**Kick-off: hose-fed facade-cleaning hexacopter**

City building departments want to wash facades without scaffolding or rope teams. They buy by tender, so a missed figure can cost us the bid. We need a six-rotor drone that lifts a pressure-washing nozzle up the wall while a cart on the ground pumps the water. Plan on 200 a year.

**Work**
- Carry 15 kg of hanging, water-filled hose.
- Spray 15 L/min at 200 bar. The cart's hose ends in a 3/8 inch quick coupling.
- Let the operator set the nozzle at least 300 mm fore and aft by hand.
- Total lift at least 1.6 times take-off weight.

**Power**
- The buyers' packs are 44.4 V, up to 9.5 kg and 170 × 80 × 400 mm.
- Hover with full hose on 5.1 kW.

**Size and mass**
- 15 kg empty, without pack and hose.
- Ready to fly, 1800 × 1640 mm over the motors.
- Stowed with the hose off, inside 1200 × 1200 × 800 mm in a van. One person does it without tools.

**Conditions**
- IP56. Spray and dirty run-off reach everything.
- Landings at 3 g with the pack aboard and the hose slack on the ground.
- The pilot's stop must work even if the flight controller has hung. One damaged control lead may stop one drive, not six.

**Cost and shop**
- Works cost €9,000 without pack and cart, with €80,000 for tooling.
- We are a light-alloy machining and welding shop. We have no extraction for cutting fibre laminates, so anything of that kind arrives ready to fit.

**Design reasoning**

## What the wall and the hose ask

Take-off mass at the limits is 15 + 9.5 + 15 = 39.5 kg, or 65 N per rotor. I size each rotor for 120 N.

The water leaves at √(2 × 20 MPa / 1000 kg/m³) = 200 m/s. At 0.25 kg/s it pushes back with 50 N. A 3 g landing at about 27 kg puts 200 N on each of four legs.

## Placing six rotors in 1800 × 1640

The pods are 92 mm across. The width allows the side rotors a radius of 900 − 46 = 854 mm. The length allows the diagonal ones about 894; I use 891.5. The closest rotor axes are then 873 mm apart, so 762 mm propellers keep 111 mm between tips.

| Choice | Alternative | Why it loses |
|---|---|---|
| 762 mm propellers | 610 mm | At equal efficiency, hover power rises by 762/610, from 5.1 to 6.4 kW |
| Arms fold down | Fold sideways | A pod reaches 424 + 46 = 470 mm from its joint; the next joint is 450 to 468 mm away |
| Arms fold down | Unplug the arms | Two plugs per arm, power and data, make 12 connectors to open in dirty water |
| Hose hung under the middle | Hung from the lance's tail | The tail slides 202 mm forward of centre: 147 N × 0.202 m = 30 N m, or 10 N on each diagonal rotor |
| Aluminium centre plates | Carbon plates | Lighter, but bought in ready cut; aluminium is chosen for cost, which is still to be worked out |

## An arm that drops but cannot drop in flight

The arms are 38 × 35 mm carbon tube, bought drilled. Full thrust gives 120 N × 657 mm = 79 N m at the root clamp, or 52 MPa on 1510 mm³.

The fold pivot lies 27 mm below the tube's axis, so lift closes the joint. Its faces press together with 120 × 430.5 / 33.8 = 1.5 kN. On a 3 g landing the outer arm pulls the other way with about 16 N m. A nose on the inner half therefore lies in a notch of the outer half, and a threaded sleeve closes over both on a 5° cone. It leaves its thread after 5.5 turns by hand, and a short push then clears the nose.

Hung straight down, the diagonal arms would strike the legs. Their hinges are turned 12° about the tube, and pins at the root and the pod set the rotor upright again.

## Direct drive, sealed below

At 100 rpm/V the motor gives 0.095 N m/A. I estimate 0.04 N m of propeller torque per newton of lift, still to be tested.

| Case | Needed | Available |
|---|---|---|
| Hover, 69 N at the estimated real mass | 2.8 N m | 3.3 N m steady, by estimate |
| Full lift, 120 N at 3700 rpm | 4.8 N m, 50 A | 5.7 N m, 60 A peak |

3700 rpm takes 37 of the 44.4 V, before losses in the winding. Two 6901 bearings carry the rotor, and the upper one takes the lift. The speed controller lies on a thermal pad in the pod under the motor, whose carrier is the pod's lid. The bell stays open below and drains.

The blades pivot on 8 mm pins and swing straight when spun. Each propeller comes off whole by four M4 screws.

## Lance, hose and landing gear

A carbon tube slides in a slit block under the front lower rung, held by a cam lever. Collars stop it at both ends, so the jet cannot push it out. A 14 × 2 mm stainless pipe inside holds the pressure: 104 MPa at its thread root, about half of yield.

The hose hangs by a mesh grip and a bridle from two eyes under the centre. A slack loop feeds the lance.

The legs are 30 × 1.2 mm tube. From the lower rung, the rubber foot stands 89 mm outboard and 72 mm endways, 115 mm in all: 200 N × 115 mm / 752 mm³ = 31 MPa. The skids tie front and rear legs together.

## Materials and processes at 200 a year

The tooling budget goes into five moulds: canopy, lower shell, coupler half and two blade hands. The shell's eight side holes are cut in a jig, which saves eight slides.

| Pieces | Material | Process and what it asks |
|---|---|---|
| Canopy, lower shell | ASA | Moulded; draft, even walls |
| Blades, skid couplers | PA6-GF30 | Moulded; blades round a bronze bush |
| Centre plates, deck | 6061-T6 | Laser cut, flat |
| Root clamps, motor bases, lance block | 6061-T6 | Milled; corners to suit the cutter |
| Inner hinges, hubs, caps | 7075-T6 | Milled |
| Lock sleeves | 7075-T6 | Turned, flutes milled |
| Outer hinges | 6061-T6 | Turned, then milled |
| Carriers, bells | 6061-T6 | Turned |
| Shafts, blade pins | Stainless 303 | Turned; shafts ground |
| Gear tubes | 6061-T6 | Bent or sawn; all but the skids welded; closed tubes vented |
| Battery tray | 5052-H32 | Laser cut, bent |
| Gaskets, tube seals | Foam, EPDM | Laser cut |

Bought: stators and magnet rings, bearings, carbon tubes, lance pipe, valve, coupler, spray tip, avionics and connectors. The power boards and speed controllers are FR4, a fibre laminate too, so they arrive cut, drilled and populated.

## Leads, and a stop that bypasses the flight controller

Each arm has an 80 A fuse on the power board. Its two 12 AWG leads and a four-core lead run inside the tubes. Waves in the leads give 35 mm of slack; the fold uses 25.

The four-core lead carries the data bus and that arm's own run line. A drive turns only while its line is high. The pilot's stop pulls all six lines low through the control receiver. The receiver takes its 5 V from its own fused converter on the power board, through the stop's lead; fed by the flight controller, it could fail together with it.

## Building and servicing it

1. Weld and coat the gear; add skids and tray.
2. Build shell, lower plate and power board into one unit and screw it to the gear.
3. Build and test each pod, then the arm, and draw its leads through.
4. Push the arms through the shell's side holes onto the lower clamps and close them with the upper clamps and plate.
5. Add avionics, canopy and lance, then the balanced propellers.

Four thumb screws open the canopy and four release the gear. With the deck off, the power board lifts out through a hatch in the upper plate.

## Check against the brief

| Target | Verdict |
|---|---|
| 15 kg hose | Landing gear met by working: its leg flange sees 69 N × 36 mm / 64 mm³ = 39 MPa with the pack aboard, and 1.73 times that, 67 MPa, at full lift; welded 6061 yields at about 110 MPa. Hubs and blades to be tested at full lift |
| 15 L/min at 200 bar | To be tested; a short lead hose with a 3/8 inch quick plug fits the cart's coupling |
| Nozzle setting 300 mm | Met: 373 mm between the collars' stops; the hose loop is drawn at 58 mm radius, which the chosen hose must allow at 200 bar, and its bend at both ends is to be tested |
| Lift 1.6 times weight | 720 N / 415 N = 1.73 by estimate; to be tested |
| Pack 170 × 80 × 400 mm | Met: 190 mm wide inside, 91 mm under the radar, 450 mm to the stop |
| 5.1 kW hover | Missed: about 5.6 kW at the real mass, assuming 58 % efficiency; at 15 kg empty it falls to 5.6 × (39.5 / 42.3)^1.5 = 5.1 kW, with nothing to spare, so the efficiency must be measured |
| 15 kg empty | Missed: estimated 17.8 kg. 2.8 kg must come off, which is more than two thirds of the weight of the milled pieces that every arm repeats; so centre plates, gear and mouldings must get lighter too, and the strength of them all has to be worked out again |
| 1800 × 1640 mm | Not assured: 1800 × 1636 as drawn, but the width leaves nothing for tolerances, so the side arms must get slightly shorter |
| Stowed size, no tools | Size met: within 1040 × 1110 × 721 mm, lance drawn back and lead hose coiled. Sleeves, blades and cam lever work by hand; a trial by one person is still to come |
| IP56 | To be tested |
| 3 g landing | To be tested; the skid couplers hold by grip |
| Independent stop | Signal and the receiver's 5 V both bypass the flight controller; to be tested with the controller hung |
| One damaged lead stops one drive | Missed: in an arm's lead, a break or a shorted run line stops one drive, but a short between the data wires can jam the bus that all six share. A short between the radar's data wires, a break or short in the flight controller's lead, or a short in the receiver's stop lead, can also stop all six. A break in that stop lead, or a short to its 5 V core, leaves the pilot without a stop. The arms and the radar each need their own isolated bus branch, the flight controller and the stop a second lead each, fused and isolated so that a short in one spares all else, and the stop a coded signal that no short can imitate |
| €9,000, tooling €80,000 | Not costed: pieces, bought parts and the five moulds must be priced; aluminium plates, jig-cut shell holes and sawn gear tubes serve it |

Trade-offs that stay open, the front motors until their heat run:

- **Nozzle position.** Fully forward, it is still 277 mm behind the propeller tips. The jet must cross that distance as well as the safety gap to the wall. Whether it still cleans from there must be tried on a facade; if not, the lance must get longer.
- **Front motors.** The jet acts 352 mm below the rotors and can add 5.7 N to each front one. That asks about 3.0 N m, and a motor must not fade aloft. A 20 mm stator gives only 2.8 steady, so the stators are 24 mm long, wound for the same 100 rpm/V: 2.8 × 24 / 20 = 3.4 N m. I count on 3.3, a tenth above the need, and the speed controllers allow the 35 A that it takes. A heat run of both under the real propeller must prove this; until then winding temperature limits long spraying with full hose. The motors grow only in height, since the pods fill the width. They add 0.55 kg, which must be saved elsewhere.
- **Flight time.** At 200 Wh/kg the largest pack holds 1.9 kWh, about 20 minutes until it is empty, less whatever is kept for landing. Buyers will need spare packs, and we have yet to ask whether that suits them.

The model below does not have the lighter pieces, the shorter side arms or the isolated and doubled control leads yet. The open tests, the motors' heat run first, and the control leads hold up its release; the mass, the hover power, the width and the cost must be settled before we bid.

design.py (build123d, millimetres) builds the pieces and their assembly, and ends with product, the parts list, where each made piece names the folder of its shop programs. Part 1 of 4:

FILE: design.py
"""Hose-fed facade-cleaning hexacopter. The lance points to -y; arm directions count from +x."""
import functools
import math

from build123d import *


# ---- Layout
ARM_Z = 565
WHEELBASE, SIDE_WHEELBASE = 1783, 1708
ARMS = (0, 60, 120, 180, 240, 300)
ANTICLOCKWISE = (0, 120, 240)
INNER_ARM, OUTER_ARM = 225, 424  # body face to joint face, joint face to rotor axis
FOLD_SKEW = 12  # the diagonal hinges are clocked so that their arms fold past the legs
TUBE_D, TUBE_BORE, TUBE_SEAT = 38, 35, 38.3  # glass beads in the epoxy keep its line 0.15 thick
KEY_D, KEY_L, KEY_SEAT, KEY_HOLE = 3, 6, 2.98, 3.05  # locating pins clock and place the outer tube at both ends and the inner tube at its root: pressed in the metal, free in the carbon
POSE = {0: (-65, -94.5, 94), 60: (-24, -88, 94), 120: (-7, -69, 94), 180: (-24, 94, -87), 240: (37, 92.5, -94), 300: (37, 93.5, -93)}

# ---- Screws: clearance hole, tap drill, pitch
CLEAR = {3: 3.4, 4: 4.5, 5: 5.5}
TAP_DRILL = {3: 2.5, 4: 3.3, 5: 4.2, 8: 6.8}
PITCH = {3: 0.5, 4: 0.7, 5: 0.8, 8: 1.25}
CSK_M3 = 6.72  # ISO 10642

# ---- Body; heights count from the arm axes
SIDE_FACE = SIDE_WHEELBASE / 2 - OUTER_ARM - INNER_ARM
DIAGONAL_FACE = WHEELBASE / 2 - OUTER_ARM - INNER_ARM
FACE_HALF, WAIST, NOSE_HALF, NOSE_Y = 30, 175, 81, 218
SHELL_WALL, SHELL_DRAFT = 2, 1.5
CLAMP_H, CLAMP_W, CLAMP_T, CLAMP_GAP, CLAMP_HOLES, CLAMP_THREAD = 22.5, 52, 8, 0.5, 22.5, 9
CLAMP_MIDDLE, CLAMP_SPAN, CLAMP_CHEEK = 42, 60, 2.5  # inside the body's face; between the two saddles
CLAMP_DOWEL, CLAMP_DOWEL_SLIP, CLAMP_DOWEL_L, CLAMP_BOSS = 4, 4.1, 16, 6.6  # the dowels carry the shear between the halves
LOWER_T, UPPER_T, DECK_T = 3, 2, 1.5
FLOOR_Z = -CLAMP_H - LOWER_T
BELLY_Z = FLOOR_Z - SHELL_WALL
RIM_Z = CLAMP_H + UPPER_T
GROMMET_HOLE = 42
RECESS_HALF, RECESS_Y, RECESS_Z = 40, -206, -7
COAX_HOLES, COAX_HOLE = [(-12, -211), (12, -211)], 5  # passes an MMCX plug
LENS_Z, LENS_D = FLOOR_Z + 10, 12
CANOPY_SCREWS = [(x, y) for x in (-148, 148) for y in (-118, 118)]
SPACERS = CANOPY_SCREWS + [(x, y) for x in (-72, 72) for y in (-72, 72)]
RADAR_Y, RADAR_SCREWS, RADAR_LEAD, RADAR_HOLE, RADAR_H = -193, 28, (19, -193), 6.5, 24
PLUG_Y, PLUG_SCREWS, PLUG_ENDS, PLUG_POLES, PLUG_THREAD = 198, 24, (190, 230), 8, 8.5  # the battery socket looks aft through the rear wall
SHELL_SCREWS = [(-64, 0), (64, 0)]
POWER_SIZE, POWER_HOLES, BOARD_T = (110, 130), [(x, y) for x in (-30, 30) for y in (-58, 58)], 1.6
STANDOFF_H, STANDOFF_HOLE, CLINCH_HOLE, CLINCH_SHANK, CLINCH_THREAD = 8, 4.2, 8, 1.4, 8.5
CLINCH_KNURL = CLINCH_HOLE + 0.15  # the knurl drives the plate into an undercut of the shank; both drawn as one plain oversize
TERMINALS, LUG_HOLES, TERMINAL_H = (16, 25), 16, 9.5  # on the power board
TERMINAL_PINS, TERMINAL_PITCH, TERMINAL_HOLE = 5, 2.54, 1.475  # the square pin field of an M5 press-fit terminal
CONTROLLER_SOCKET, AVIONICS_SOCKET, STOP_SOCKET, RADAR_SOCKET = (-11, 59), (9, 58), (48, -14), (19, -58)
ARM_SOCKETS = {0: (55, 0, 0), 60: (45, 65, 90), 120: (-45, 65, 90), 180: (-55, 0, 180), 240: (-45, -65, 270), 300: (45, -65, 270)}  # mouth and direction
XT60_L, XT60_PIN_X, XT60_PIN_Y, XT60_PIN_HOLE = 16, -14.5, 3.6, 2.7  # XT60PW
BUS_SOCKETS = {0: (48, 14), 60: (48, 27), 120: (-48, 27), 180: (-48, 14), 240: (-48, -27), 300: (48, -27)}
HATCH, DECK, DECK_HOLES = [v + 3 for v in POWER_SIZE], (74, 160), [(x, y) for x in (-30, 30) for y in (-74, 74)]  # the power board lifts out through the hatch

# ---- Canopy
CANOPY_Z, CANOPY_WALL, CANOPY_LEAN = 26.5, 2.5, 10
RIDGE_Z, RIDGE_HALF, SHOULDER_Z, PANEL_DROP = 65, 64, 42, 7
PANEL = [(68, -76), (190, -35), (190, -250), (68, -250)]
GRILLE_FOOT, GRILLE_TOP, GRILLE_HALF = (-215, 31), -174, 66
GRILLE_SLOTS, GRILLE_PITCH, GRILLE_SLOT = 14, 8.3, (2.5, 31)
TURRET_X, TURRET_D, TURRET_Z, TURRET_FOOT_D, TURRET_FOOT_Z = 179, 29, 86, 35, 52
GRIP_Y, GRIP_R, GRIP_ARC, GRIP_W, GRIP_H = -116, 32, 130, 10, 6
NOTCH_W, POST_H = 16, {-1: 12, 1: 20}  # front and rear posts: each thumb screw's head stands clear of the roof
NOTCH_Z = {side: RIM_Z + h + CANOPY_WALL for side, h in POST_H.items()}
TAB_W, TAB_Z = 29, 8
GROOVE_Y, GROOVE_W, GROOVE_DEEP = 100, 4, 1
GASKET_T, GASKET_W, MEMBRANE, SEALING_WASHER_T = 3, 3.5, (122, 45, 0.4), 0.5  # the posts leave the foam 2 mm

# ---- Fold joint; x counts outward from the joint face
PIVOT_X, PIVOT_Z, PIVOT_D, EAR, EAR_R, TONGUE_R = -6.5, -27, 6, 6.5, 8, 6
FLANGE_W, FLANGE_TOP, FLANGE_R, INNER_FLANGE, OUTER_FLANGE = 50, 24.5, 9, 8, 7
SCALLOP_Y, SCALLOP_R, SCALLOP_DEEP = 10, 11, 1.4
SOCKET_D, SOCKET_X, LUG_X, LUG_CHAMFER, LUG_TOP = 44, -72, -25, 7, -12
INNER_SHOULDER, OUTER_SHOULDER, WIRE_BORE = -16, 5, 32
FORK_W, FORK_TOP, TONGUE_W, BUSH_D, BUSH_L = 32, -18.5, 31.8, 8, 10
NOSE_D, NOSE_Z, NOSE_L, NOSE_INNER, NOTCH_GAP = 48, 7, 21, 19.3, 0.2  # a 140 degree shell over the outer tube
CONE_ANGLE, CONE_RELIEF = 5, 0.1  # the sleeve's greased cone seats on the nose first and wedges the joint faces together
WIRE_CHAMFER, TUBE_SEAL_D, TUBE_SEAL_T, SEAL_SLIT = 1, 36.6, 4, 0.3
RIVETS_X, RIVET_HOLE, RIVET_GRIP = (-60, -31), 4.1, 5
LOCK_D, LOCK_PITCH, LOCK_THREAD, LOCK_TURNS = 46, 2, (26, 37), 7  # M46 x 2; off its thread, the sleeve is still held by the O-ring
TAIL_D, TAIL_X, ORING_X, ORING_GROOVE = 43, 63, 60, (40.8, 2)
TAIL_KEY_X, LEAD_IN = 48, (44.5, 2)  # the sleeve takes the O-ring over a 17 degree lead-in
SLEEVE_X, SLEEVE_L, SLEEVE_D, SLEEVE_STEP, SLEEVE_END_D = 9, 55, 52, 37, 47
FLUTES, FLUTE_D, FLUTE_DEEP, FLUTE_L = 30, 10, 0.6, 29
INNER_TUBE_L, OUTER_TUBE_L = 290, 370
FOLD_RANGE = round(45 + math.degrees(math.acos(TONGUE_R / math.hypot(EAR, EAR))), 1)

# ---- Motor; origin on the rotor axis at the arm's height, the arm comes from -x
POD_D, POD_BOTTOM, POD_FLOOR, POD_POCKET, SPLIT = 92, -22, -19, 83, 0.5
POD_EDGE = 4
CARRIER_SEAT, CARRIER_Z = 88, -4.5  # the motor's own heights count from CARRIER_Z
FOOT_BORE, FOOT_H, MOTOR_GASKET_T = 86, 1.15, 1.5  # the carrier stands on its foot, which sets the gasket's squeeze
LEDGE_Z = CARRIER_Z - FOOT_H
SADDLE_X, SADDLE_D, NECK_X, LUG_HALF, LUG_END, LUG_Z, CAP_LUG_Z, CAP_END = -87, 44, -58, 31, -66, -8, 5, -47.5
TUBE_END = OUTER_SHOULDER + OUTER_TUBE_L - OUTER_ARM
POD_KEY_X = TUBE_END - 8
CAP_GROOVES, CAP_GROOVE = (-78, -66, -60), (2, 1)
PINCH_SCREWS = [(x, y) for x in (-82, -72) for y in (-27.5, 27.5)]
POD_SCREW_R, POD_LOBE, POD_HEAD = 40.5, 4.5, (8, 2)
WIRE_HOLE, WIRE_Z = 12, -12.5
ARM_LEADS = [(4.5, 2.6, -1.2), (4.5, -2.6, -1.2), (3, 0, 3.4)]  # plus, minus and bus: diameter and place in the wire hole
LAMP_X, LAMP_D, LAMP_H, LAMP_HOLE = -35, 21, 18, 8
ESC_D, ESC_FLAT, ESC_HOLES = 80, -29, [(-14, -28.5), (-14, 28.5), (0, 0)]
ESC_BOSS_D, ESC_BOSS_H, PAD_T = 6.6, 0.8, 1  # the board is screwed onto bosses and squeezes the pad between them
ESC_SUPPLY, ESC_LAMP, ESC_BUS = (-22, 8), (-27, 1.2), -19  # pads and socket
PHASE_R, PHASE_ANGLES, PHASE_HOLE, PHASE_LEAD = 30, (-30, 0, 30), 5, 3.5  # 14 AWG
CARRIER_D, CARRIER_T, CARRIER_WEB, CARRIER_RECESS = CARRIER_SEAT - 0.1, 5, 2, 71
TOWER_D, TOWER_Z, TOWER_FOOT_D, LIP_BORE = 32, 37, 36, 20.5
BEARING_BORE, BEARING_D, BEARING_W, BEARING_Z = 12, 24, 6, (8, 29)  # 6901
BEARING_SEAT, FLOATING_SEAT = BEARING_D - 0.005, BEARING_D + 0.01  # K7 for the upper bearing, which carries the lift; H7 for the lower, which floats
PRELOAD_GAP = 1.5  # a wave spring on the circlip pushes the lower outer ring up, so that lift adds to the preload; pushed down, it goes solid before the bell rubs
CIRCLIP_D, CIRCLIP_T, CIRCLIP_GROOVE = 25.2, 1.2, 1.3  # DIN 472, 24 mm
STATOR_D, STATOR_Z, STATOR_L, STATOR_SLOTS, END_TURNS, MAGNETS = 81, 11, 24, 36, 3, 42  # the length gives the front motors their steady torque against the jet
BELL_D, BELL_BORE, BELL_Z, BELL_ROOF, BELL_EDGE, BELL_CROWN, SEAT_D, SEAT_Z = 90, 87, 6, 39, 41, 43, 42, 45
SHAFT_D, SHAFT_PRESS, SHAFT_HEAD, SPACER_D, RETAINER_T = 11.99, 12.04, (16, 2), 15.5, 2
HUB_SCREWS = [(x, y) for x in (-11, 11) for y in (-11, 11)]  # four M4 on a 31 mm circle

# ---- Propeller
PROP_D, BLADE_PIVOT, BLADE_STOP = 762, 37, 95.5
HUB_W, HUB_T, HUB_DISC, HUB_CAP_T, HUB_RIB, CAP_SCREW_X = 21, 4, 40, 4, (9, 1), 22
CAP_WAIST = (40, 13, 8)  # length, width and corner: the hub screws pass it, so the propeller goes on whole
BLADE_PIN_D, STUB_D, STUB_L, STUB_PLAY, WASHER_BORE, WASHER_T = 7.95, 6, (3.9, 2.9), 0.02, 8.4, 1.6  # the pin's shoulders hold it between hub and cap
WAVE_GAP, WAVE_H = 1.5, 1.9  # the wave spring lies under the blade, so that thrust bears on the cap
ROOT_R, ROOT_T, BLADE_DRAFT = 10, 9, 1.5
GATE_FLAT = 0.2  # the gate is trimmed on a small flat of the eye
ROOT_BUSH = (10, 8, ROOT_T)  # moulded into the eye
PILLAR_W, PILLAR_R, PILLAR_IN = 18, 2, 17.7
PILLAR_H = ROOT_T + 2 * WASHER_T + WAVE_GAP
CAP_CHAMFER, CAP_SEAT = 0.8, STUB_L[1] + 0.1
PILLAR_OUT = BLADE_PIVOT + PILLAR_R - (ROOT_R + PILLAR_R + (PILLAR_W / 2 - PILLAR_R) * math.sin(math.radians(BLADE_STOP - 90))) / math.cos(math.radians(BLADE_STOP - 90))
# station, leading edge, trailing edge, their heights, thickness, edge thickness, camber
BLADE = [(10, ROOT_R, -ROOT_R, 0, 0, ROOT_T, ROOT_T, 0), (14, 10.2, -10.5, 0, -0.2, 8.1, 7, 0), (20, 11.7, -13.2, 1, -1.6, 5.9, 3.6, 0.2), (30, 15, -20.5, 3.3, -5.2, 4.4, 1.6, 0.7),
         (45, 19, -30, 6, -10, 4.3, 1.2, 1.5), (70, 20, -34, 7.5, -11.5, 4.3, 1, 2.2), (100, 19.5, -32, 8, -9.8, 4.2, 1, 2.4), (140, 18, -27.5, 7.8, -6.2, 3.9, 1, 2.2),
         (190, 16, -22, 7.7, -2.2, 3.4, 1, 1.9), (245, 14.5, -16.5, 8.4, 1.6, 2.9, 1, 1.5), (290, 13, -12, 9.2, 4.4, 2.4, 1, 1.2), (320, 12, -9.5, 9.7, 5.9, 2, 1, 0.9),
         (336, 10, -7, 9.8, 7, 1.7, 1, 0.6), (PROP_D / 2 - BLADE_PIVOT, 7.5, -5.5, 9.7, 7.7, 1.5, 1, 0.4)]
BLADE_CORES = [(-5.6, 6.5, 21), (0, 8.5, 27), (5.6, 6.5, 27)]  # pockets under the neck: side, from, to
BLADE_STEPS = [0, 0.05, 0.15, 0.3, 0.5, 0.7, 0.87, 1]  # shares of the chord

# ---- Landing gear
GEAR_D, LEG_WALL, GEAR_WALL, LEG_BEND = 30, 1.2, 1, 60
LEG_TOP, LEG_CORNER, LEG_END_Y = (128, 150, ARM_Z + BELLY_Z - 4), (290, 505, 23), 347
SKID_X, SKID_Z, SKID_L = LEG_CORNER[0], LEG_CORNER[2], 2 * LEG_END_Y - 4
UPPER_RUNG_Z, LOWER_RUNG_Z, RAIL_X = 405, 303, 108
VENT_D, VENT_X = 3, 40  # a tube that is welded shut at both ends vents and drains by a hole in its underside
LEG_SOCKET_D, LEG_SOCKET_WALL, LEG_SOCKET_L, LEG_INSET = 35, 2.4, 45, 13
LEG_FLANGE_T, LEG_FLANGE_R, GEAR_SCREW_Y = 4, 24, 36
GEAR_SCREWS = [(x * LEG_TOP[0], y * (LEG_TOP[1] - GEAR_SCREW_Y)) for x in (-1, 1) for y in (-1, 1)]
COUPLER_L, COUPLER_WALL, COUPLER_W, COUPLER_FLANGE, COUPLER_RIB_R, COUPLER_RIBS = 56, 2.5, 51, 3, 21, (-12, 0, 12)
COUPLER_STOP = (27, 1.8)  # a rib between the ends of leg and skid
COUPLER_SCREWS = [(x, y) for x in (-21.5, 21.5) for y in (-21, 21)]
BUMPER_L = 16
TRAY_W, TRAY_H, TRAY_LIP, TRAY_T, TRAY_R, TRAY_SCREW_X = 192, 100, 57, 1, 5, 68
TRAY_L, RIVET_NUT = 500, (6, 10)
TRAY_SLOT, TRAY_COLUMNS, TRAY_COLUMN_PITCH, TRAY_ROWS, TRAY_ROW_PITCH, TRAY_STAGGER = (6, 25), 5, 26, 11, 37, 10
STRAP_SLOT, STRAP_SLOT_R, STRAP_SLOTS_Y, LIP_HOLE = (44, 22), 4, (-190, -65, 65, 190), 9
LIP_WINDOW, LIP_WINDOWS_Y = (32, 112), (-128, 0, 128)
TRAY_HOLE, FLOOR_HOLES_Y, LIP_HOLES = 3, (-228, -216), [(-50, -228), (50, -228)]
STOP_Y, STOP_W, STOP_H, STOP_R, STOP_RELIEF = 200, 60, 20, 1.5, 2  # a tab of the floor stops the pack
WEBBING, TRAY_PAD, TRAY_PAD_AT = (20, 1.2), (18, 200, 1.5), (39, 90)  # two straps draw the pack onto two rubber strips
TRAY_HEAD = (8, 0.9)  # the pack slides over the tray's screws
EYE_X, EYE_W, EYE_T, EYE_DROP, EYE_D, EYE_HOLE = 60, 38, 3, 30, 24, 12  # the hose's bridle hangs from two eyes, astride the lance and under the centre of mass

# ---- Antennas
MAST_X, MAST_D, MAST_L, MAST_STUD = 253, 14, 72, 10
MAST_CLAMP_W, MAST_CLAMP_D, MAST_FOOT_Z, MAST_LUG, MAST_SCREW_Y, SLIT = 18, 44, 34, (31, 5.5), -26.5, 1.5
COAX = [(38, -223, -31), (100, -218, -39), (165, -188, -33), (190, -90, -18), (224, -42, 10), (258, -19, 42)]
DOME_D, DOME_RIM, DOME_H, COAX_PLUG_R = 96, 28, 22, 21

# ---- Lance; its stations count forward from the middle of the aircraft
LANCE_D, LANCE_BORE, LANCE_DROP, LANCE_TAIL, LANCE_L = 24, 21, 38, 50, 475
PIPE_D, PIPE_BORE, PIPE_PITCH, PIPE_THREAD, PORT_DEEP = 14, 10, 1.5, 14, 15.5  # M14 x 1.5
PIPE_CONE, PIPE_GAP = 12, 1  # each fitting seals in the pipe's 60 degree cone and stands clear of its collar
LANCE_SEAT, PIPE_SEAT, BORE_CHAMFER = LANCE_D + 0.1, PIPE_D + 0.2, 0.5
TAIL_SEAT = LANCE_D  # H7 on the h9 tube, so that the thumb screw closes the slit collar on it
JAW_RELIEF = (10, 12.5, 27, 3)  # diameter, radius, angle and end wall of two pockets that thin the block's jaws to 4
COLLAR_D, COLLAR_L, COLLAR_SEAT, COLLAR_LUG, COLLAR_SCREW_X = 32, 38, 26, (28, 6.5), 22
TIP_LUG = 23
BLOCK_L, BLOCK_TOP_W, BLOCK_W, BLOCK_FOOT, BLOCK_BOLT_Z, BLOCK_THREAD = 50, 32, 48, (11, -27.5), -21, 10
STRAP_W, STRAP_R, STRAP_LUG, STRAP_SCREW, STRAP_X = 15, 19, 11, 20.5, 8.5
VALVE_L, VALVE_STEM, WATERWAY = 77, 38, 6  # the red lever works a shut-off valve
HOLDER_L, HOLDER_D, HOLDER_STUD, HOLDER_FLATS, HOLDER_HEX_L = 48, 22, 17, 17, 14
HOLDER_BARREL, HOLDER_PULL, HOLDER_RING = 16, 4, 2  # the sliding collar is pulled back to let the tip go
NOZZLE_D, NOZZLE_L, NOZZLE_NOSE, NOZZLE_GROOVE, NOZZLE_PROUD = 11.9, 26, (8.6, 5), (10.3, 12, 3), 4  # 1/4 inch quick plug; groove: diameter, station, width
DOME_BORE, VEE_DEEP, VEE_ANGLE = 1.7, 1.9, 70  # the vee cuts the domed bore to a lens of 1.3 mm2: a flat fan of 15 L/min at 200 bar
HOLDER_GLAND = (15.1, 2.65)  # the counterbore round the coupler's O-ring
NOZZLE_GLAND, NOZZLE_LAND = (11, 2), 1.2  # the tip's O-ring, 90 Shore A, lies in a closed groove behind a land that backs it
HOSE_D, LANYARD = 12, [(-36, -12, -2), (-54, -20, 0), (-50, -10, 22)]
HOSE_LOOP, HOSE_GRIP = (130, 58), (300, 120)  # a loop of slack for the lance's travel, and the mesh grip behind it: station and size
HOSE = [(20, 520, 120), (-15, 660, 25), (-136, 650, 6), (-247, 520, 6), (-318, 440, 6), (-362, 355, 6), (-398, 235, 6), (-399, 108, 6)]
HOSE_PLUG, HOSE_PLUG_WAY = (-373, 10, 10), 22

CORNER_R = {6: 3.2, 10: 5.2, 14: 7.2}  # inside corners, by the end mill that leaves them

UP = (Align.CENTER, Align.CENTER, Align.MIN)
DOWN = (Align.CENTER, Align.CENTER, Align.MAX)


# ======== Shared sketches and features
def rotor_radius(arm):
    return (WHEELBASE if arm % 180 else SIDE_WHEELBASE) / 2


def polar(r, angle):
    return r * math.cos(math.radians(angle)), r * math.sin(math.radians(angle))


def inset(points, d):
    """An anticlockwise polygon with every side moved inward by d."""
    out = []
    for a, b, c in zip(points[-1:] + points[:-1], points, points[1:] + points[:1]):
        m, n = (Vector(p[1] - q[1], q[0] - p[0]).normalized() for p, q in ((a, b), (b, c)))
        shift = (m + n) * (d / (1 + m.dot(n)))
        out.append((b[0] + shift.X, b[1] + shift.Y))
    return out


def outline(points, radius=0):
    with BuildSketch() as sketch:
        Polygon(*points, align=None)
        if radius:
            fillet(sketch.vertices(), radius)
    return sketch.sketch


def body_outline(d=0, radius=3):
    """The body's plan, d inside its rim."""
    (x, y), (u, v) = polar(DIAGONAL_FACE, -60), polar(FACE_HALF, 30)
    quarter = [(NOSE_HALF, -NOSE_Y), (x - u, y - v), (x + u, y + v), (WAIST, -FACE_HALF), (SIDE_FACE, -FACE_HALF)]
    half = quarter + [(a, -b) for a, b in reversed(quarter)]
    return outline(inset(half + [(-a, -b) for a, b in half], d), radius)


def drafted(low, high):
    """The solid between two placed sketches."""
    with BuildPart() as part:
        loft([low.face(), high.face()], ruled=True)
    return part.part


def turned(profile):
    """A solid of revolution about z from (diameter, z) corners."""
    with BuildPart() as part:
        with BuildSketch(Plane.XZ):
            Polygon(*[(d / 2, z) for d, z in profile], align=None)
        revolve(axis=Axis.Z)
    return part.part


def ring(outer, bore, length):
    with BuildPart() as part:
        with BuildSketch():
            Circle(outer / 2)
            Circle(bore / 2, mode=Mode.SUBTRACT)
        extrude(amount=length)
    return part.part


def clamp_at(arm):
    return Rot(0, 0, arm) * Pos(rotor_radius(arm) - OUTER_ARM - INNER_ARM - CLAMP_MIDDLE, 0)


def clamp_points(points):
    """The plan points of every root clamp."""
    return [tuple((clamp_at(a) * Pos(x, y)).position)[:2] for a in ARMS for x, y in points]


CLAMP_L = CLAMP_SPAN + CLAMP_T
SADDLE_SCREWS = [(x, y) for x in (-CLAMP_SPAN / 2, CLAMP_SPAN / 2) for y in (-CLAMP_HOLES, CLAMP_HOLES)]
CLAMP_DOWELS = [(0, -CLAMP_HOLES), (0, CLAMP_HOLES)]
CLAMP_SCREWS = clamp_points(SADDLE_SCREWS)
CLAMP_KEY_X = -CLAMP_SPAN / 2  # in the inboard saddle, where the tube is not bent
RADAR_HOLES = [(-RADAR_SCREWS, RADAR_Y), (RADAR_SCREWS, RADAR_Y)]
PLUG_HOLES = [(-PLUG_SCREWS, PLUG_Y), (PLUG_SCREWS, PLUG_Y)]
POD_SCREWS = [polar(POD_SCREW_R, a) for a in (45, 135, 225, 315)]
PHASES = [polar(PHASE_R, a) for a in PHASE_ANGLES]
PHASE_EXITS = [polar(PHASE_R, 180 - a / 2) for a in PHASE_ANGLES]  # across the pod from their pads, so that the motor can be tilted open


def quartered(points):
    return [[(sx * x, sy * y) for x, y in points] for sx in (-1, 1) for sy in (-1, 1)]


# ======== Body
@functools.cache
def shell_form(w=0):
    """The lower shell as one solid, w inside its skin."""
    lean = math.tan(math.radians(SHELL_DRAFT))
    top, bottom = RIM_Z + w, BELLY_Z + w
    recess = [(-RECESS_HALF, -NOSE_Y - 20), (RECESS_HALF, -NOSE_Y - 20), (RECESS_HALF, RECESS_Y), (-RECESS_HALF, RECESS_Y)]
    with BuildPart() as form:
        add(drafted(Pos(0, 0, bottom) * body_outline(w + (RIM_Z - bottom) * lean), Pos(0, 0, top) * body_outline(w - w * lean)))
        add(drafted(Pos(0, 0, BELLY_Z - 1) * outline(inset(recess, -w - 1), 3 + w), Pos(0, 0, RECESS_Z + w) * outline(inset(recess, -w), 2 + w)), mode=Mode.SUBTRACT)
    return form.part


def shell_floor_holes():
    with BuildSketch() as holes:
        with Locations(*GEAR_SCREWS):
            Circle(CLEAR[5] / 2)
        with Locations(*RADAR_HOLES, *PLUG_HOLES, *SHELL_SCREWS):
            Circle(CLEAR[3] / 2)
        with Locations(RADAR_LEAD):
            Circle(RADAR_HOLE / 2)
    return holes.sketch


def shell_side_holes():
    """Direction, distance from the middle, height and diameter of each hole in the walls."""
    return [(a, rotor_radius(a) - OUTER_ARM - INNER_ARM, 0, GROMMET_HOLE) for a in ARMS] + [(90, NOSE_Y, 0, GROMMET_HOLE), (270, -RECESS_Y, LENS_Z, LENS_D + 0.2)]


@functools.cache
def moulded_shell():
    with BuildPart() as shell:
        add(shell_form())
        add(shell_form(SHELL_WALL), mode=Mode.SUBTRACT)
        extrude(Pos(0, 0, BELLY_Z) * shell_floor_holes(), amount=SHELL_WALL, mode=Mode.SUBTRACT)
        with Locations(*[(x, y, RECESS_Z) for x, y in COAX_HOLES]):
            Cylinder(COAX_HOLE / 2, SHELL_WALL, align=UP, mode=Mode.SUBTRACT)
    return shell.part


def make_lower_shell():
    with BuildPart() as shell:
        add(moulded_shell())
        for angle, r, z, d in shell_side_holes():
            with Locations(Rot(0, 0, angle) * Pos(r - 1, 0, z) * Rot(0, 90, 0)):
                Cylinder(d / 2, 8, mode=Mode.SUBTRACT)
    return shell.part


ROOF_SLOPE = (RIDGE_Z - SHOULDER_Z) / (SIDE_FACE - RIDGE_HALF)
GRILLE_SLOPE = (RIDGE_Z - GRILLE_FOOT[1]) / (GRILLE_TOP - GRILLE_FOOT[0])
GRILLE_Y = (GRILLE_FOOT[0] + GRILLE_TOP) / 2


def seat_z(y):
    return NOTCH_Z[math.copysign(1, y)]


def facet(points, height):
    """A flat face over a plan polygon, each corner at height(x, y)."""
    return Face(Wire.make_polygon([(x, y, height(x, y)) for x, y in points]))


def notch_outline(width):
    with BuildSketch() as sketch:
        SlotCenterToCenter(30, width)
    return sketch.sketch


def grip_outline(width):
    with BuildSketch() as sketch:
        SlotArc(CenterArc((0, GRIP_Y), GRIP_R, 270 - GRIP_ARC / 2, GRIP_ARC), width)
    return sketch.sketch


@functools.cache
def canopy_form(w=0):
    """The canopy as one solid, w inside its skin."""
    lean, high = math.tan(math.radians(CANOPY_LEAN)), RIDGE_Z + 5
    roof = lambda x, y: RIDGE_Z - w - (abs(x) - RIDGE_HALF) * ROOF_SLOPE
    grille = lambda x, y: GRILLE_FOOT[1] + (y - GRILLE_FOOT[0]) * GRILLE_SLOPE - w * math.hypot(1, GRILLE_SLOPE)
    bay = [(-GRILLE_HALF, -NOSE_Y - 2), (GRILLE_HALF, -NOSE_Y - 2), (GRILLE_HALF, GRILLE_TOP + 8), (-GRILLE_HALF, GRILLE_TOP + 8)]
    wide = SIDE_FACE + 5
    with BuildPart() as form:
        add(drafted(Pos(0, 0, CANOPY_Z - w) * body_outline(w - w * lean), Pos(0, 0, high) * body_outline(w + (high - CANOPY_Z) * lean)))
        with BuildSketch(Plane.XZ):
            Polygon((-wide, 0), (wide, 0), (wide, roof(wide, 0)), (RIDGE_HALF, RIDGE_Z - w), (-RIDGE_HALF, RIDGE_Z - w), (-wide, roof(wide, 0)), align=None)
        extrude(amount=2 * NOSE_Y, both=True, mode=Mode.INTERSECT)
        # the two sunk panels beside the nose
        panel = drafted(facet(inset(PANEL[::-1], -w), lambda x, y: roof(x, y) - PANEL_DROP), facet(inset(PANEL[::-1], -w - 4), lambda x, y: roof(x, y) + 3))
        add([panel, panel.mirror(Plane.YZ)], mode=Mode.SUBTRACT)
        # the sloping bay of the grille
        add(drafted(facet(inset(bay, -w), grille), facet([(x + math.copysign(18, x), y) for x, y in inset(bay, -w)], lambda x, y: grille(x, y) + 40)), mode=Mode.SUBTRACT)
        # seats of the thumb screws
        for x, y in CANOPY_SCREWS:
            seat = Pos(x + math.copysign(15, x), y)
            add(drafted(*[seat * Pos(0, 0, seat_z(y) - w + up) * notch_outline(NOTCH_W + 2 * w + up / 2) for up in (0, 20)]), mode=Mode.SUBTRACT)
        # turrets over the radio antennas
        foot, d, top = TURRET_FOOT_D - 2 * w, TURRET_D - 2 * w, TURRET_Z - w
        turret = turned([(0, SHOULDER_Z - 4), (foot + 1, SHOULDER_Z - 4), (foot, TURRET_FOOT_Z - w), (d + 1, TURRET_FOOT_Z - w), (d - 2, top), (0, top)])
        turret = turret.fillet(4 - w, [turret.edges().filter_by(GeomType.CIRCLE).sort_by(Axis.Z)[-1]])
        with Locations((-TURRET_X, 0), (TURRET_X, 0)):
            add(turret)
        # crescent grip
        add(drafted(Pos(0, 0, RIDGE_Z - w) * grip_outline(GRIP_W - 2 * w), Pos(0, 0, RIDGE_Z + GRIP_H - w) * grip_outline(GRIP_W - 2 * w - 2.5)))
    return form.part


def canopy_openings():
    """Grille slots and screw holes."""
    with BuildPart() as openings:
        with BuildSketch(Plane.XY.offset(CANOPY_Z + 1)):
            with Locations((0, GRILLE_Y)), GridLocations(GRILLE_PITCH, 0, GRILLE_SLOTS, 1):
                Rectangle(*GRILLE_SLOT)
        extrude(amount=RIDGE_Z - CANOPY_Z)
        with Locations(*[(x, y, seat_z(y)) for x, y in CANOPY_SCREWS]):
            Cylinder(CLEAR[3] / 2, 2 * CANOPY_WALL + 2)
    return openings.part


@functools.cache
def make_canopy():
    face = -NOSE_Y - 0.2
    with BuildPart() as canopy:
        add(canopy_form())
        # the tab that locates the canopy over the nose, with its finger ledge
        with BuildSketch(Plane.YZ):
            Polygon((face + 1.5, CANOPY_Z), (face + 1.5, CANOPY_Z + 2.5), (face - 2.4, CANOPY_Z + 2), (face - 2.7, TAB_Z + 7), (face - 3.7, TAB_Z + 6),
                    (face - 2.4, TAB_Z), (face - 0.3, TAB_Z), (face, CANOPY_Z), align=None)
        extrude(amount=TAB_W / 2, both=True)
        add(canopy_form(CANOPY_WALL), mode=Mode.SUBTRACT)
        add(canopy_openings(), mode=Mode.SUBTRACT)
        with BuildSketch(Plane.XZ.offset(-GROOVE_Y)):
            with Locations((-RIDGE_HALF, RIDGE_Z), (RIDGE_HALF, RIDGE_Z)):
                Polygon((0, -GROOVE_DEEP), (GROOVE_W, GROOVE_DEEP), (-GROOVE_W, GROOVE_DEEP), align=None)
        extrude(amount=-NOSE_Y, mode=Mode.SUBTRACT)
    return canopy.part


def make_canopy_gasket():
    with BuildPart() as gasket:
        with BuildSketch():
            add(body_outline(0.2))
            add(body_outline(0.2 + GASKET_W), mode=Mode.SUBTRACT)
        extrude(amount=GASKET_T)
    return gasket.part


LOWER_WINDOWS = [[(76, 34), (161, 38), (151, 104), (104, 104), (84, 60), (70, 58), (70, 44)], [(9, 78), (54, 78), (74, 124), (48, 160), (9, 160)], [(52, 172), (62, 172), (81, 205), (52, 201)]]
UPPER_WINDOWS = [[(86, 28), (160, 36), (148, 106), (104, 106), (78, 50)], [(9, 84), (54, 84), (74, 124), (48, 158), (9, 158)], LOWER_WINDOWS[2], [(110, 120), (139, 120), (135, 166)]]


def plate_sketch(windows):
    """What the two centre plates share: outline, lightening windows and screw holes."""
    with BuildSketch() as sketch:
        add(body_outline(SHELL_WALL + 1.6))
        with Locations((0, -NOSE_Y)):
            RectangleRounded(2 * RECESS_HALF + 10, 2 * (NOSE_Y + RECESS_Y) + 10, 4, mode=Mode.SUBTRACT)
        for window in windows:
            add([outline(points, 5) for points in quartered(window)], mode=Mode.SUBTRACT)
        for a in ARMS:
            with Locations(clamp_at(a) * Pos(0 if a % 180 else -8, 0)):
                RectangleRounded(40 if a % 180 else 24, 32, 6, mode=Mode.SUBTRACT)
        with Locations(*CLAMP_SCREWS, *SPACERS):
            Circle(CLEAR[3] / 2, mode=Mode.SUBTRACT)
    return sketch.sketch


def lower_plate_sketch():
    with BuildSketch() as sketch:
        add(plate_sketch(LOWER_WINDOWS))
        RectangleRounded(POWER_SIZE[0], POWER_SIZE[1] - 34, 10, mode=Mode.SUBTRACT)
        with Locations((-96, 0), (96, 0)):
            RectangleRounded(46, 40, 8, mode=Mode.SUBTRACT)
        with Locations((0, RECESS_Y + 8)):
            RectangleRounded(24, 40, 2, mode=Mode.SUBTRACT)
        with Locations((0, PLUG_Y - 18)):
            RectangleRounded(84, 18, 6, mode=Mode.SUBTRACT)
        with Locations(RADAR_LEAD):
            Circle(RADAR_HOLE / 2, mode=Mode.SUBTRACT)
        with Locations(*RADAR_HOLES, *PLUG_HOLES):
            Circle(CLEAR[3] / 2, mode=Mode.SUBTRACT)
    return sketch.sketch


def make_lower_plate():
    with BuildPart() as plate:
        extrude(lower_plate_sketch(), amount=LOWER_T, dir=(0, 0, 1))
        for points, d in ((SHELL_SCREWS, 3), (GEAR_SCREWS, CLINCH_HOLE), (POWER_HOLES, STANDOFF_HOLE)):
            with Locations(*points):
                Hole(d / 2)
        with Locations(*[Pos(x, y) * Rot(180, 0, 0) for x, y in CLAMP_SCREWS + SPACERS]):
            CounterSinkHole(CLEAR[3] / 2, CSK_M3 / 2, counter_sink_angle=90)
    return plate.part


def upper_plate_sketch():
    with BuildSketch() as sketch:
        add(plate_sketch(UPPER_WINDOWS))
        RectangleRounded(*HATCH, 6, mode=Mode.SUBTRACT)
        with Locations((0, RADAR_Y)):  # a bay over the camera and the radar's screws
            RectangleRounded(2 * RADAR_SCREWS + 14, 42, 6, mode=Mode.SUBTRACT)
        with Locations((0, PLUG_Y - 12)):
            RectangleRounded(84, 36, 8, mode=Mode.SUBTRACT)
    return sketch.sketch


def make_upper_plate():
    with BuildPart() as plate:
        extrude(upper_plate_sketch(), amount=UPPER_T, dir=(0, 0, 1))
        with Locations(*DECK_HOLES):
            Hole(STANDOFF_HOLE / 2)
    return plate.part


def make_deck():
    with BuildPart() as deck:
        with BuildSketch():
            RectangleRounded(*DECK, 6)
            with Locations(*DECK_HOLES):
                Circle(CLEAR[3] / 2, mode=Mode.SUBTRACT)
            with Locations((0, -52), (0, 52)):
                SlotOverall(44, 14, mode=Mode.SUBTRACT)
        extrude(amount=DECK_T)
    return deck.part


def clamp_window_sketch():
    half = CLAMP_W / 2 - CLAMP_CHEEK
    with BuildSketch() as sketch:
        RectangleRounded(CLAMP_SPAN - CLAMP_T, 2 * half, CORNER_R[6])
        with Locations(*CLAMP_DOWELS):
            Circle(CLAMP_BOSS / 2, mode=Mode.SUBTRACT)
        fillet(sketch.vertices().filter_by(lambda v: abs(v.X) < CLAMP_BOSS and abs(abs(v.Y) - half) < 0.01), CORNER_R[6])
    return sketch.sketch


DOWEL_SEAT, DOWEL_RUN_OUT = CLAMP_DOWEL_L / 2 + 0.1 - CLAMP_GAP, 1


def root_clamp(tapped):
    """Two saddles and the cheeks that lead the arm's moment into the plates; the tube lies along x."""
    with BuildPart() as clamp:
        with BuildSketch(Plane.XY.offset(CLAMP_GAP)):
            RectangleRounded(CLAMP_L, CLAMP_W, 1)
            add(clamp_window_sketch(), mode=Mode.SUBTRACT)
        extrude(amount=CLAMP_H - CLAMP_GAP)
        Cylinder(TUBE_D / 2, CLAMP_L, rotation=(0, 90, 0), mode=Mode.SUBTRACT)
        for z, turn in ((CLAMP_H, 0), (CLAMP_GAP, 180)):
            with Locations(*[Pos(x, y, z) * Rot(turn, 0, 0) for x, y in SADDLE_SCREWS]):
                if tapped:
                    CounterBoreHole(TAP_DRILL[3] / 2, 3 / 2, CLAMP_THREAD, CLAMP_H)
                else:
                    Hole(CLEAR[3] / 2)
        with Locations(*[Pos(x, y, CLAMP_GAP) * Rot(180, 0, 0) for x, y in CLAMP_DOWELS]):
            if tapped:
                CounterBoreHole(CLAMP_DOWEL / 2 - 0.1, CLAMP_DOWEL / 2, DOWEL_SEAT, DOWEL_SEAT + DOWEL_RUN_OUT)
            else:
                Hole(CLAMP_DOWEL_SLIP / 2, DOWEL_SEAT)
        if not tapped:
            with Locations((CLAMP_KEY_X, 0)):
                Hole(KEY_SEAT / 2)
    return clamp.part


def make_lower_clamp():
    return root_clamp(True)


def make_upper_clamp():
    return root_clamp(False)


def power_board_sketch():
    with BuildSketch() as sketch:
        RectangleRounded(*POWER_SIZE, 5)
        with Locations(*POWER_HOLES):
            Circle(1.6, mode=Mode.SUBTRACT)
    return sketch.sketch


def make_power_board():
    with BuildPart() as board:
        extrude(power_board_sketch(), amount=BOARD_T, dir=(0, 0, 1))
        with Locations(*[Pos(x, y) * Rot(0, 0, turn) for x, y, turn in ARM_SOCKETS.values()]), Locations((XT60_PIN_X, -XT60_PIN_Y), (XT60_PIN_X, XT60_PIN_Y)):
            Hole(XT60_PIN_HOLE / 2)
        with Locations(*[(side * TERMINALS[0], TERMINALS[1] + y) for side in (-1, 1) for y in (0, LUG_HOLES)]), GridLocations(TERMINAL_PITCH, TERMINAL_PITCH, TERMINAL_PINS, TERMINAL_PINS):
            Hole(TERMINAL_HOLE / 2)
    return board.part


# ======== Fold joint; sketches across the tube lie on Plane.YZ, side views on Plane.XZ
def cone_d(x):
    """The diameter of the lock's cone at that station."""
    return NOSE_D - 2 * (x - SLEEVE_X) * math.tan(math.radians(CONE_ANGLE))


CONE_END = SLEEVE_X + (NOSE_D - LOCK_D - CONE_RELIEF) / 2 / math.tan(math.radians(CONE_ANGLE))


def flange_sketch(bottom):
    with BuildSketch() as sketch:
        with Locations((0, (FLANGE_TOP + bottom) / 2)):
            Rectangle(FLANGE_W, FLANGE_TOP - bottom)
        fillet(sketch.vertices().group_by(Axis.Y)[-1], FLANGE_R)
        with Locations(*[(y, FLANGE_TOP + SCALLOP_R - SCALLOP_DEEP) for y in (-SCALLOP_Y, SCALLOP_Y)]):
            Circle(SCALLOP_R, mode=Mode.SUBTRACT)
    return sketch.sketch


def lug_sketch():
    with BuildSketch() as sketch:
        Circle(SOCKET_D / 2)
        cheek = polar(SOCKET_D / 2, math.degrees(math.atan2(LUG_TOP, FLANGE_W / 2) + math.acos(SOCKET_D / 2 / math.hypot(LUG_TOP, FLANGE_W / 2))))
        half = [(FLANGE_W / 2, PIVOT_Z - EAR), (FLANGE_W / 2, LUG_TOP), cheek]
        Polygon(*half, *[(-y, z) for y, z in reversed(half)], align=None)
    return sketch.sketch


def hood_sketch():
    """The root of the nose, which fills the notch in the outer flange."""
    with BuildSketch() as sketch:
        add(flange_sketch(NOSE_Z))
        Circle(NOSE_INNER, mode=Mode.SUBTRACT)
    return sketch.sketch


def nose_sketch():
    with BuildSketch() as sketch:
        add(hood_sketch())
        Circle(NOSE_D / 2, mode=Mode.INTERSECT)
    return sketch.sketch


def fork_sketch():
    with BuildSketch() as sketch:
        with Locations((0, FORK_TOP)):
            RectangleRounded(FORK_W, 30, 2.6, align=(Align.CENTER, Align.MAX))
    return sketch.sketch


def ear_sketch():
    """The inner half from the side."""
    foot = PIVOT_Z - EAR
    with BuildSketch() as sketch:
        with BuildLine():
            Polyline((0, foot + EAR_R), (0, 0), (NOSE_L, 0), (NOSE_L, FLANGE_TOP), (SOCKET_X, FLANGE_TOP), (SOCKET_X, foot + LUG_CHAMFER),
                     (LUG_X, foot + LUG_CHAMFER), (LUG_X + LUG_CHAMFER, foot), (-EAR_R, foot))
            RadiusArc((-EAR_R, foot), (0, foot + EAR_R), -EAR_R)
        make_face()
    return sketch.sketch


RIVET_PLACES = [Pos(x, 0, 0) * Rot(turn, 0, 0) for x in RIVETS_X for turn in (-90, 0, 90)]


def make_inner_hinge():
    across = lambda x, sketch: Plane.YZ.offset(x) * sketch
    with BuildPart() as hinge:
        with BuildSketch(Plane.YZ.offset(SOCKET_X)):
            Circle(SOCKET_D / 2)
        extrude(amount=-SOCKET_X)
        extrude(across(LUG_X, lug_sketch()), amount=-LUG_X, dir=(1, 0, 0))
        extrude(across(0, flange_sketch(PIVOT_Z - EAR)), amount=INNER_FLANGE, dir=(-1, 0, 0))
        extrude(across(0, hood_sketch()), amount=OUTER_FLANGE, dir=(1, 0, 0))
        extrude(across(0, nose_sketch()), amount=NOSE_L, dir=(1, 0, 0))
        with Locations(Rot(0, 90, 0)):
            add(turned([(NOSE_D, SLEEVE_X), (cone_d(NOSE_L), NOSE_L), (FLANGE_W, NOSE_L), (FLANGE_W, SLEEVE_X)]), mode=Mode.SUBTRACT)
        extrude(Plane.XZ * ear_sketch(), amount=FLANGE_W, both=True, mode=Mode.INTERSECT)
        extrude(across(PIVOT_X - EAR, fork_sketch()), amount=2 * EAR, dir=(1, 0, 0), mode=Mode.SUBTRACT)
        with Locations(Rot(0, 90, 0)):
            add(turned([(0, SOCKET_X), (TUBE_SEAT + 1, SOCKET_X), (TUBE_SEAT, SOCKET_X + 0.5), (TUBE_SEAT, INNER_SHOULDER), (WIRE_BORE, INNER_SHOULDER),
                        (WIRE_BORE, -WIRE_CHAMFER), (WIRE_BORE + 2 * WIRE_CHAMFER, 0), (0, 0)]), mode=Mode.SUBTRACT)
        with Locations(Pos(PIVOT_X, 0, PIVOT_Z) * Rot(90, 0, 0)):
            Hole(PIVOT_D / 2)
        with Locations(*RIVET_PLACES):
            Cylinder(RIVET_HOLE / 2, SOCKET_D, align=UP, mode=Mode.SUBTRACT)
    return hinge.part


def outer_flange_sketch():
    with BuildSketch() as sketch:
        add(flange_sketch(-FLANGE_TOP))
        with Locations((0, PIVOT_Z)):
            Rectangle(TONGUE_W, 2 * TONGUE_R)
        fillet(sketch.vertices().filter_by(lambda v: abs(v.Y + FLANGE_TOP) < 0.01 and abs(v.X) < FLANGE_W / 2 - 1), CORNER_R[6])
    return sketch.sketch


def tongue_sketch():
    with BuildSketch() as sketch:
        with Locations((PIVOT_X, PIVOT_Z)):
            Circle(TONGUE_R)
            Rectangle(OUTER_FLANGE - PIVOT_X, 2 * TONGUE_R, align=(Align.MIN, Align.CENTER))
    return sketch.sketch


def outer_hinge_profile():
    """Diameter and station of the turned outside, from the flange to the tail."""
    (groove_d, groove_w), (start, end) = ORING_GROOVE, LOCK_THREAD
    return [(NOSE_D - CONE_RELIEF, OUTER_FLANGE), (NOSE_D - CONE_RELIEF, SLEEVE_X), (LOCK_D, CONE_END), (LOCK_D, start - 4), (TAIL_D, start - 4), (TAIL_D, start), (LOCK_D, start), (LOCK_D, end - 1.5), (TAIL_D, end),
            (TAIL_D, ORING_X - groove_w / 2), (groove_d, ORING_X - groove_w / 2), (groove_d, ORING_X + groove_w / 2), (TAIL_D, ORING_X + groove_w / 2), (TAIL_D, TAIL_X - 0.5), (TAIL_D - 1, TAIL_X)]


TAIL_KEYS = [Pos(TAIL_KEY_X, 0, 0) * Rot(turn, 0, 0) for turn in (-90, 90)]


def make_outer_hinge():
    with BuildPart() as hinge:
        extrude(Plane.YZ * outer_flange_sketch(), amount=OUTER_FLANGE, dir=(1, 0, 0))
        extrude(Plane.XZ * tongue_sketch(), amount=TONGUE_W / 2, both=True)
        with Locations(Rot(0, 90, 0)):
            add(turned([(0, OUTER_FLANGE), *outer_hinge_profile(), (0, TAIL_X)]))
            add(turned([(0, 0), (WIRE_BORE + 2 * WIRE_CHAMFER, 0), (WIRE_BORE, WIRE_CHAMFER), (WIRE_BORE, OUTER_SHOULDER),
                        (TUBE_SEAT, OUTER_SHOULDER), (TUBE_SEAT, TAIL_X - 0.5), (TUBE_SEAT + 1, TAIL_X), (0, TAIL_X)]), mode=Mode.SUBTRACT)
        with Locations((0, 0, NOSE_Z - NOTCH_GAP)):
            Box(NOSE_L + 1, FLANGE_W, FLANGE_TOP, align=(Align.MIN, Align.CENTER, Align.MIN), mode=Mode.SUBTRACT)
        with Locations(Pos(PIVOT_X, 0, PIVOT_Z) * Rot(90, 0, 0)):
            Hole(BUSH_D / 2)
        with Locations(*TAIL_KEYS):
            Cylinder(KEY_SEAT / 2, TAIL_D, align=UP, mode=Mode.SUBTRACT)
    return hinge.part


SLEEVE_THREAD = (LOCK_THREAD[0] - SLEEVE_X, LOCK_THREAD[1] - SLEEVE_X)
SLEEVE_OUTSIDE = [(SLEEVE_D - 1, 0), (SLEEVE_D, 0.5), (SLEEVE_D, FLUTE_L), (SLEEVE_D - 2, SLEEVE_STEP), (SLEEVE_END_D + 1, SLEEVE_STEP + 1), (SLEEVE_END_D, SLEEVE_L - 1), (SLEEVE_END_D - 2, SLEEVE_L)]
SLEEVE_INSIDE = [(NOSE_D + 0.6, 0), (cone_d(SLEEVE_X + 0.3), 0.3), (cone_d(NOSE_L - 1.5), NOSE_L - 1.5 - SLEEVE_X), (cone_d(NOSE_L - 1.5), SLEEVE_THREAD[0]), (LOCK_D, SLEEVE_THREAD[0]), (LOCK_D, SLEEVE_THREAD[1]), (LOCK_D + 0.4, SLEEVE_THREAD[1]),
                 (LOCK_D + 0.4, SLEEVE_THREAD[1] + 4), (LEAD_IN[0], SLEEVE_THREAD[1] + 4), (TAIL_D + 0.3, SLEEVE_THREAD[1] + 4 + LEAD_IN[1]), (TAIL_D + 0.3, SLEEVE_L)]
FLUTE_CIRCLE = (SLEEVE_D + FLUTE_D) / 2 - FLUTE_DEEP


def make_lock_sleeve():
    with BuildPart() as sleeve:
        add(turned(SLEEVE_OUTSIDE + SLEEVE_INSIDE[::-1]))
        with BuildSketch():
            with PolarLocations(FLUTE_CIRCLE, FLUTES):
                Circle(FLUTE_D / 2)
        extrude(amount=FLUTE_L + 7, mode=Mode.SUBTRACT)
    return sleeve.part


def make_inner_tube(skew=0):
    """Drilled in a jig: the root pin's hole sets the plane of the fold."""
    with BuildPart() as tube:
        with Locations(Pos(INNER_SHOULDER, 0, 0) * Rot(0, -90, 0)):
            add(ring(TUBE_D, TUBE_BORE, INNER_TUBE_L))
        with Locations(*RIVET_PLACES):
            Cylinder(RIVET_HOLE / 2, TUBE_D, align=UP, mode=Mode.SUBTRACT)
        with Locations(Pos(CLAMP_KEY_X - CLAMP_MIDDLE - INNER_ARM, 0, 0) * Rot(-skew, 0, 0)):
            Cylinder(KEY_HOLE / 2, TUBE_D, align=UP, mode=Mode.SUBTRACT)
    return tube.part


def lead_seal(d, thickness, holes):
    """A rubber disc that grips the three leads of an arm. They go in through slits, with their plugs on; its seat squeezes the slits shut."""
    with BuildPart() as seal:
        with BuildSketch():
            Circle(d / 2)
            for lead, x, y in holes:
                with Locations((x, y)):
                    Circle(lead / 2, mode=Mode.SUBTRACT)
                    Rectangle(d, SEAL_SLIT, rotation=math.degrees(math.atan2(y, x)), align=(Align.MIN, Align.CENTER), mode=Mode.SUBTRACT)
        extrude(amount=thickness)
    return seal.part


MOUTH_LEADS = [(d, 1.5 * y, WIRE_Z + 2 + z) for d, y, z in ARM_LEADS]


def make_tube_seal():  # keeps out of the body what runs in at the fold
    return lead_seal(TUBE_SEAL_D, TUBE_SEAL_T, MOUTH_LEADS)

def make_outer_tube(skew=0):
    """Drilled in a jig: the pod pin's hole turns the rotor's axis upright again."""
    with BuildPart() as tube:
        with Locations(Pos(OUTER_SHOULDER, 0, 0) * Rot(0, 90, 0)):
            add(ring(TUBE_D, TUBE_BORE, OUTER_TUBE_L))
        with Locations(*TAIL_KEYS, Pos(OUTER_ARM + POD_KEY_X, 0, 0) * Rot(180 - skew, 0, 0)):
            Cylinder(KEY_HOLE / 2, TUBE_D, align=UP, mode=Mode.SUBTRACT)
    return tube.part


# ======== Motor
def pod_sketch(half, start):
    """The pod's plan, blended into a neck of that half width."""
    with BuildSketch() as sketch:
        Circle(POD_D / 2)
        with Locations((SADDLE_X, 0)):
            Rectangle(-SADDLE_X, 2 * half, align=(Align.MIN, Align.CENTER))
        blend = (start ** 2 + half ** 2 - POD_D ** 2 / 4) / (POD_D - 2 * half)
        fillet(sketch.vertices().filter_by(lambda v: v.X > SADDLE_X + 1 and abs(abs(v.Y) - half) < 0.01), blend)
    return sketch.sketch


def pod_pocket_sketch(grow=0):
    with BuildSketch() as sketch:
        Circle(POD_POCKET / 2 + grow)
        with Locations(*POD_SCREWS):
            Circle(POD_LOBE - grow, mode=Mode.SUBTRACT)
        fillet(sketch.vertices().filter_by(lambda v: abs(math.hypot(v.X, v.Y) - POD_POCKET / 2 - grow) < 0.01 and abs(v.Y) > 1), CORNER_R[10] + grow)
    return sketch.sketch


def saddle_sketch():
    with BuildSketch() as sketch:
        Circle(SADDLE_D / 2)
        with Locations((0, LUG_Z)):
            Rectangle(2 * LUG_HALF + 10, 20, align=(Align.CENTER, Align.MIN))
        fillet(sketch.vertices().filter_by(lambda v: abs(v.Y - LUG_Z) < 0.01 and abs(v.X) < LUG_HALF), CORNER_R[10])
    return sketch.sketch


def make_motor_base():
    with BuildPart() as base:
        extrude(Pos(0, 0, LUG_Z) * pod_sketch(LUG_HALF, LUG_END), amount=-SPLIT - LUG_Z, dir=(0, 0, 1))
        extrude(Pos(0, 0, POD_BOTTOM) * pod_sketch(SADDLE_D / 2, NECK_X), amount=LUG_Z - POD_BOTTOM, dir=(0, 0, 1))
        fillet(base.faces().sort_by(Axis.Z)[0].edges().filter_by(GeomType.CIRCLE), POD_EDGE)
        with BuildSketch(Plane.YZ.offset(SADDLE_X)):
            with Locations((0, LUG_Z)):
                Rectangle(2 * LUG_HALF, 30, align=(Align.CENTER, Align.MAX))
            add(saddle_sketch(), mode=Mode.SUBTRACT)
        extrude(amount=NECK_X - SADDLE_X, mode=Mode.SUBTRACT)
        extrude(Pos(0, 0, POD_FLOOR) * pod_pocket_sketch(), amount=-POD_FLOOR, dir=(0, 0, 1), mode=Mode.SUBTRACT)
        with Locations(*[(x, y, POD_FLOOR) for x, y in ESC_HOLES]):
            Cylinder(ESC_BOSS_D / 2, ESC_BOSS_H, align=UP)
        Cylinder(CARRIER_SEAT / 2, -LEDGE_Z, align=DOWN, mode=Mode.SUBTRACT)
        with Locations(Pos(TUBE_END, 0, 0) * Rot(0, -90, 0)):
            Cylinder(TUBE_D / 2, -SADDLE_X, align=UP, mode=Mode.SUBTRACT)
        with Locations(Pos(TUBE_END, 0, WIRE_Z) * Rot(0, 90, 0)):
            Cylinder(WIRE_HOLE / 2, 10, align=UP, mode=Mode.SUBTRACT)
        with Locations(*[Pos(x, y, POD_BOTTOM) * Rot(180, 0, 0) for x, y in POD_SCREWS]):
            CounterBoreHole(CLEAR[4] / 2, POD_HEAD[0] / 2, POD_HEAD[1])
        with Locations(*PINCH_SCREWS, *ESC_HOLES):
            Hole(3 / 2)
        with Locations((LAMP_X, 0)):
            Hole(LAMP_HOLE / 2)
        with Locations((POD_KEY_X, 0)):
            Hole(KEY_SEAT / 2)
    return base.part


def tube_cap_sketch():
    with BuildSketch() as sketch:
        Circle(SADDLE_D / 2)
        Rectangle(2 * LUG_HALF, 2 * CAP_LUG_Z)
        fillet(sketch.vertices().filter_by(lambda v: abs(v.Y - CAP_LUG_Z) < 0.01 and abs(v.X) < LUG_HALF - 1), CORNER_R[10])
        with Locations((0, SPLIT)):
            Rectangle(SADDLE_D * 2, SADDLE_D, align=(Align.CENTER, Align.MAX), mode=Mode.SUBTRACT)
    return sketch.sketch


def tube_cap_plan():
    waist = SADDLE_D / 2 + 0.5
    half = [(SADDLE_X, LUG_HALF), (LUG_END, LUG_HALF), (LUG_END + 14, waist), (CAP_END, waist)]
    with BuildSketch() as sketch:
        Polygon(*[(x, -y) for x, y in half], *half[::-1], align=None)
        fillet(sketch.vertices().filter_by(lambda v: abs(v.X - half[2][0]) < 0.01), CORNER_R[14])
    return sketch.sketch


def make_tube_cap():
    with BuildPart() as cap:
        extrude(Plane.YZ.offset(SADDLE_X) * tube_cap_sketch(), amount=CAP_END - SADDLE_X, dir=(1, 0, 0))
        extrude(tube_cap_plan(), amount=SADDLE_D, dir=(0, 0, 1), mode=Mode.INTERSECT)
        with Locations(Pos(TUBE_END, 0, 0) * Rot(0, -90, 0)):
            Cylinder(TUBE_D / 2, -SADDLE_X, align=UP, mode=Mode.SUBTRACT)
        with Locations(*PINCH_SCREWS):
            Hole(CLEAR[3] / 2)
        with Locations(*[(x, 0, SADDLE_D / 2) for x in CAP_GROOVES]):
            Box(CAP_GROOVE[0], SADDLE_D, CAP_GROOVE[1], align=DOWN, mode=Mode.SUBTRACT)
    return cap.part


def make_motor_gasket():
    with BuildPart() as gasket:
        with BuildSketch():
            Circle(FOOT_BORE / 2 - 0.1)
            add(pod_pocket_sketch(-0.6), mode=Mode.SUBTRACT)
            with PolarLocations(POD_SCREW_R + 2, len(POD_SCREWS), 45):  # the screws stay outside the seal
                SlotCenterToCenter(4, CLEAR[4], mode=Mode.SUBTRACT)
        extrude(amount=MOTOR_GASKET_T)
    return gasket.part


def esc_sketch():
    with BuildSketch() as sketch:
        Circle(ESC_D / 2)
        with Locations(*POD_SCREWS):
            Circle(POD_LOBE + 1.5, mode=Mode.SUBTRACT)
        with Locations((ESC_FLAT, 0)):
            Rectangle(ESC_D, ESC_D, align=(Align.MAX, Align.CENTER), mode=Mode.SUBTRACT)
        with Locations(*ESC_HOLES):
            Circle(1.6, mode=Mode.SUBTRACT)
    return sketch.sketch


def make_speed_controller():
    with BuildPart() as board:
        extrude(esc_sketch(), amount=BOARD_T, dir=(0, 0, 1))
    return board.part


def make_thermal_pad():
    with BuildPart() as pad:
        extrude(esc_sketch(), amount=PAD_T, dir=(0, 0, 1))
        with Locations(*ESC_HOLES):
            Hole(ESC_BOSS_D / 2 + 0.4)
    return pad.part


RECESS_TOP, CIRCLIP_Z = CARRIER_T - CARRIER_WEB, BEARING_Z[0] - PRELOAD_GAP - CIRCLIP_T + CIRCLIP_GROOVE
CARRIER_OUTSIDE = [(CARRIER_D - 0.6, -FOOT_H), (CARRIER_D, 0.3 - FOOT_H), (CARRIER_D, CARRIER_T - 0.5), (CARRIER_D - 1, CARRIER_T), (TOWER_FOOT_D, CARRIER_T), (TOWER_FOOT_D, STATOR_Z), (TOWER_D, STATOR_Z), (TOWER_D, TOWER_Z - 0.5), (TOWER_D - 1, TOWER_Z)]
CARRIER_BORE = [(FOOT_BORE, -FOOT_H), (FOOT_BORE, 0), (CARRIER_RECESS, 0), (CARRIER_RECESS, RECESS_TOP), (BEARING_D + 1, RECESS_TOP), (FLOATING_SEAT, RECESS_TOP + 0.5),
                (FLOATING_SEAT, BEARING_Z[1] - 1), (BEARING_SEAT, BEARING_Z[1] - 0.5), (BEARING_SEAT, BEARING_Z[1] + BEARING_W), (LIP_BORE, BEARING_Z[1] + BEARING_W), (LIP_BORE, TOWER_Z)]


def make_stator_carrier():
    with BuildPart() as carrier:
        add(turned(CARRIER_OUTSIDE + CARRIER_BORE[::-1]))
        with Locations((0, 0, CIRCLIP_Z)):
            Cylinder(CIRCLIP_D / 2, CIRCLIP_GROOVE, align=DOWN, mode=Mode.SUBTRACT)
        with Locations(*POD_SCREWS):
            Hole(4 / 2)
        with Locations(*PHASE_EXITS):
            Hole(PHASE_HOLE / 2)
    return carrier.part


BELL_OUTSIDE = [(BELL_D, BELL_Z), (BELL_D, BELL_EDGE - 1.2), (BELL_D - 2.4, BELL_EDGE), (SEAT_D, BELL_CROWN), (SEAT_D, SEAT_Z)]
BELL_INSIDE = [(BELL_BORE + 0.8, BELL_Z), (BELL_BORE, BELL_Z + 0.4), (BELL_BORE, STATOR_Z + STATOR_L + 1), (BELL_BORE - 2, STATOR_Z + STATOR_L + 1), (BELL_BORE - 2, BELL_ROOF), (BEARING_BORE, BELL_ROOF), (BEARING_BORE, SEAT_Z)]


def make_bell():  # balanced with its magnets and shaft, by epoxy putty under the roof
    with BuildPart() as bell:
        add(turned(BELL_OUTSIDE + BELL_INSIDE[::-1]))
        with Locations(*HUB_SCREWS):
            Hole(4 / 2)
    return bell.part


SHAFT_END = BEARING_Z[0] + 0.3
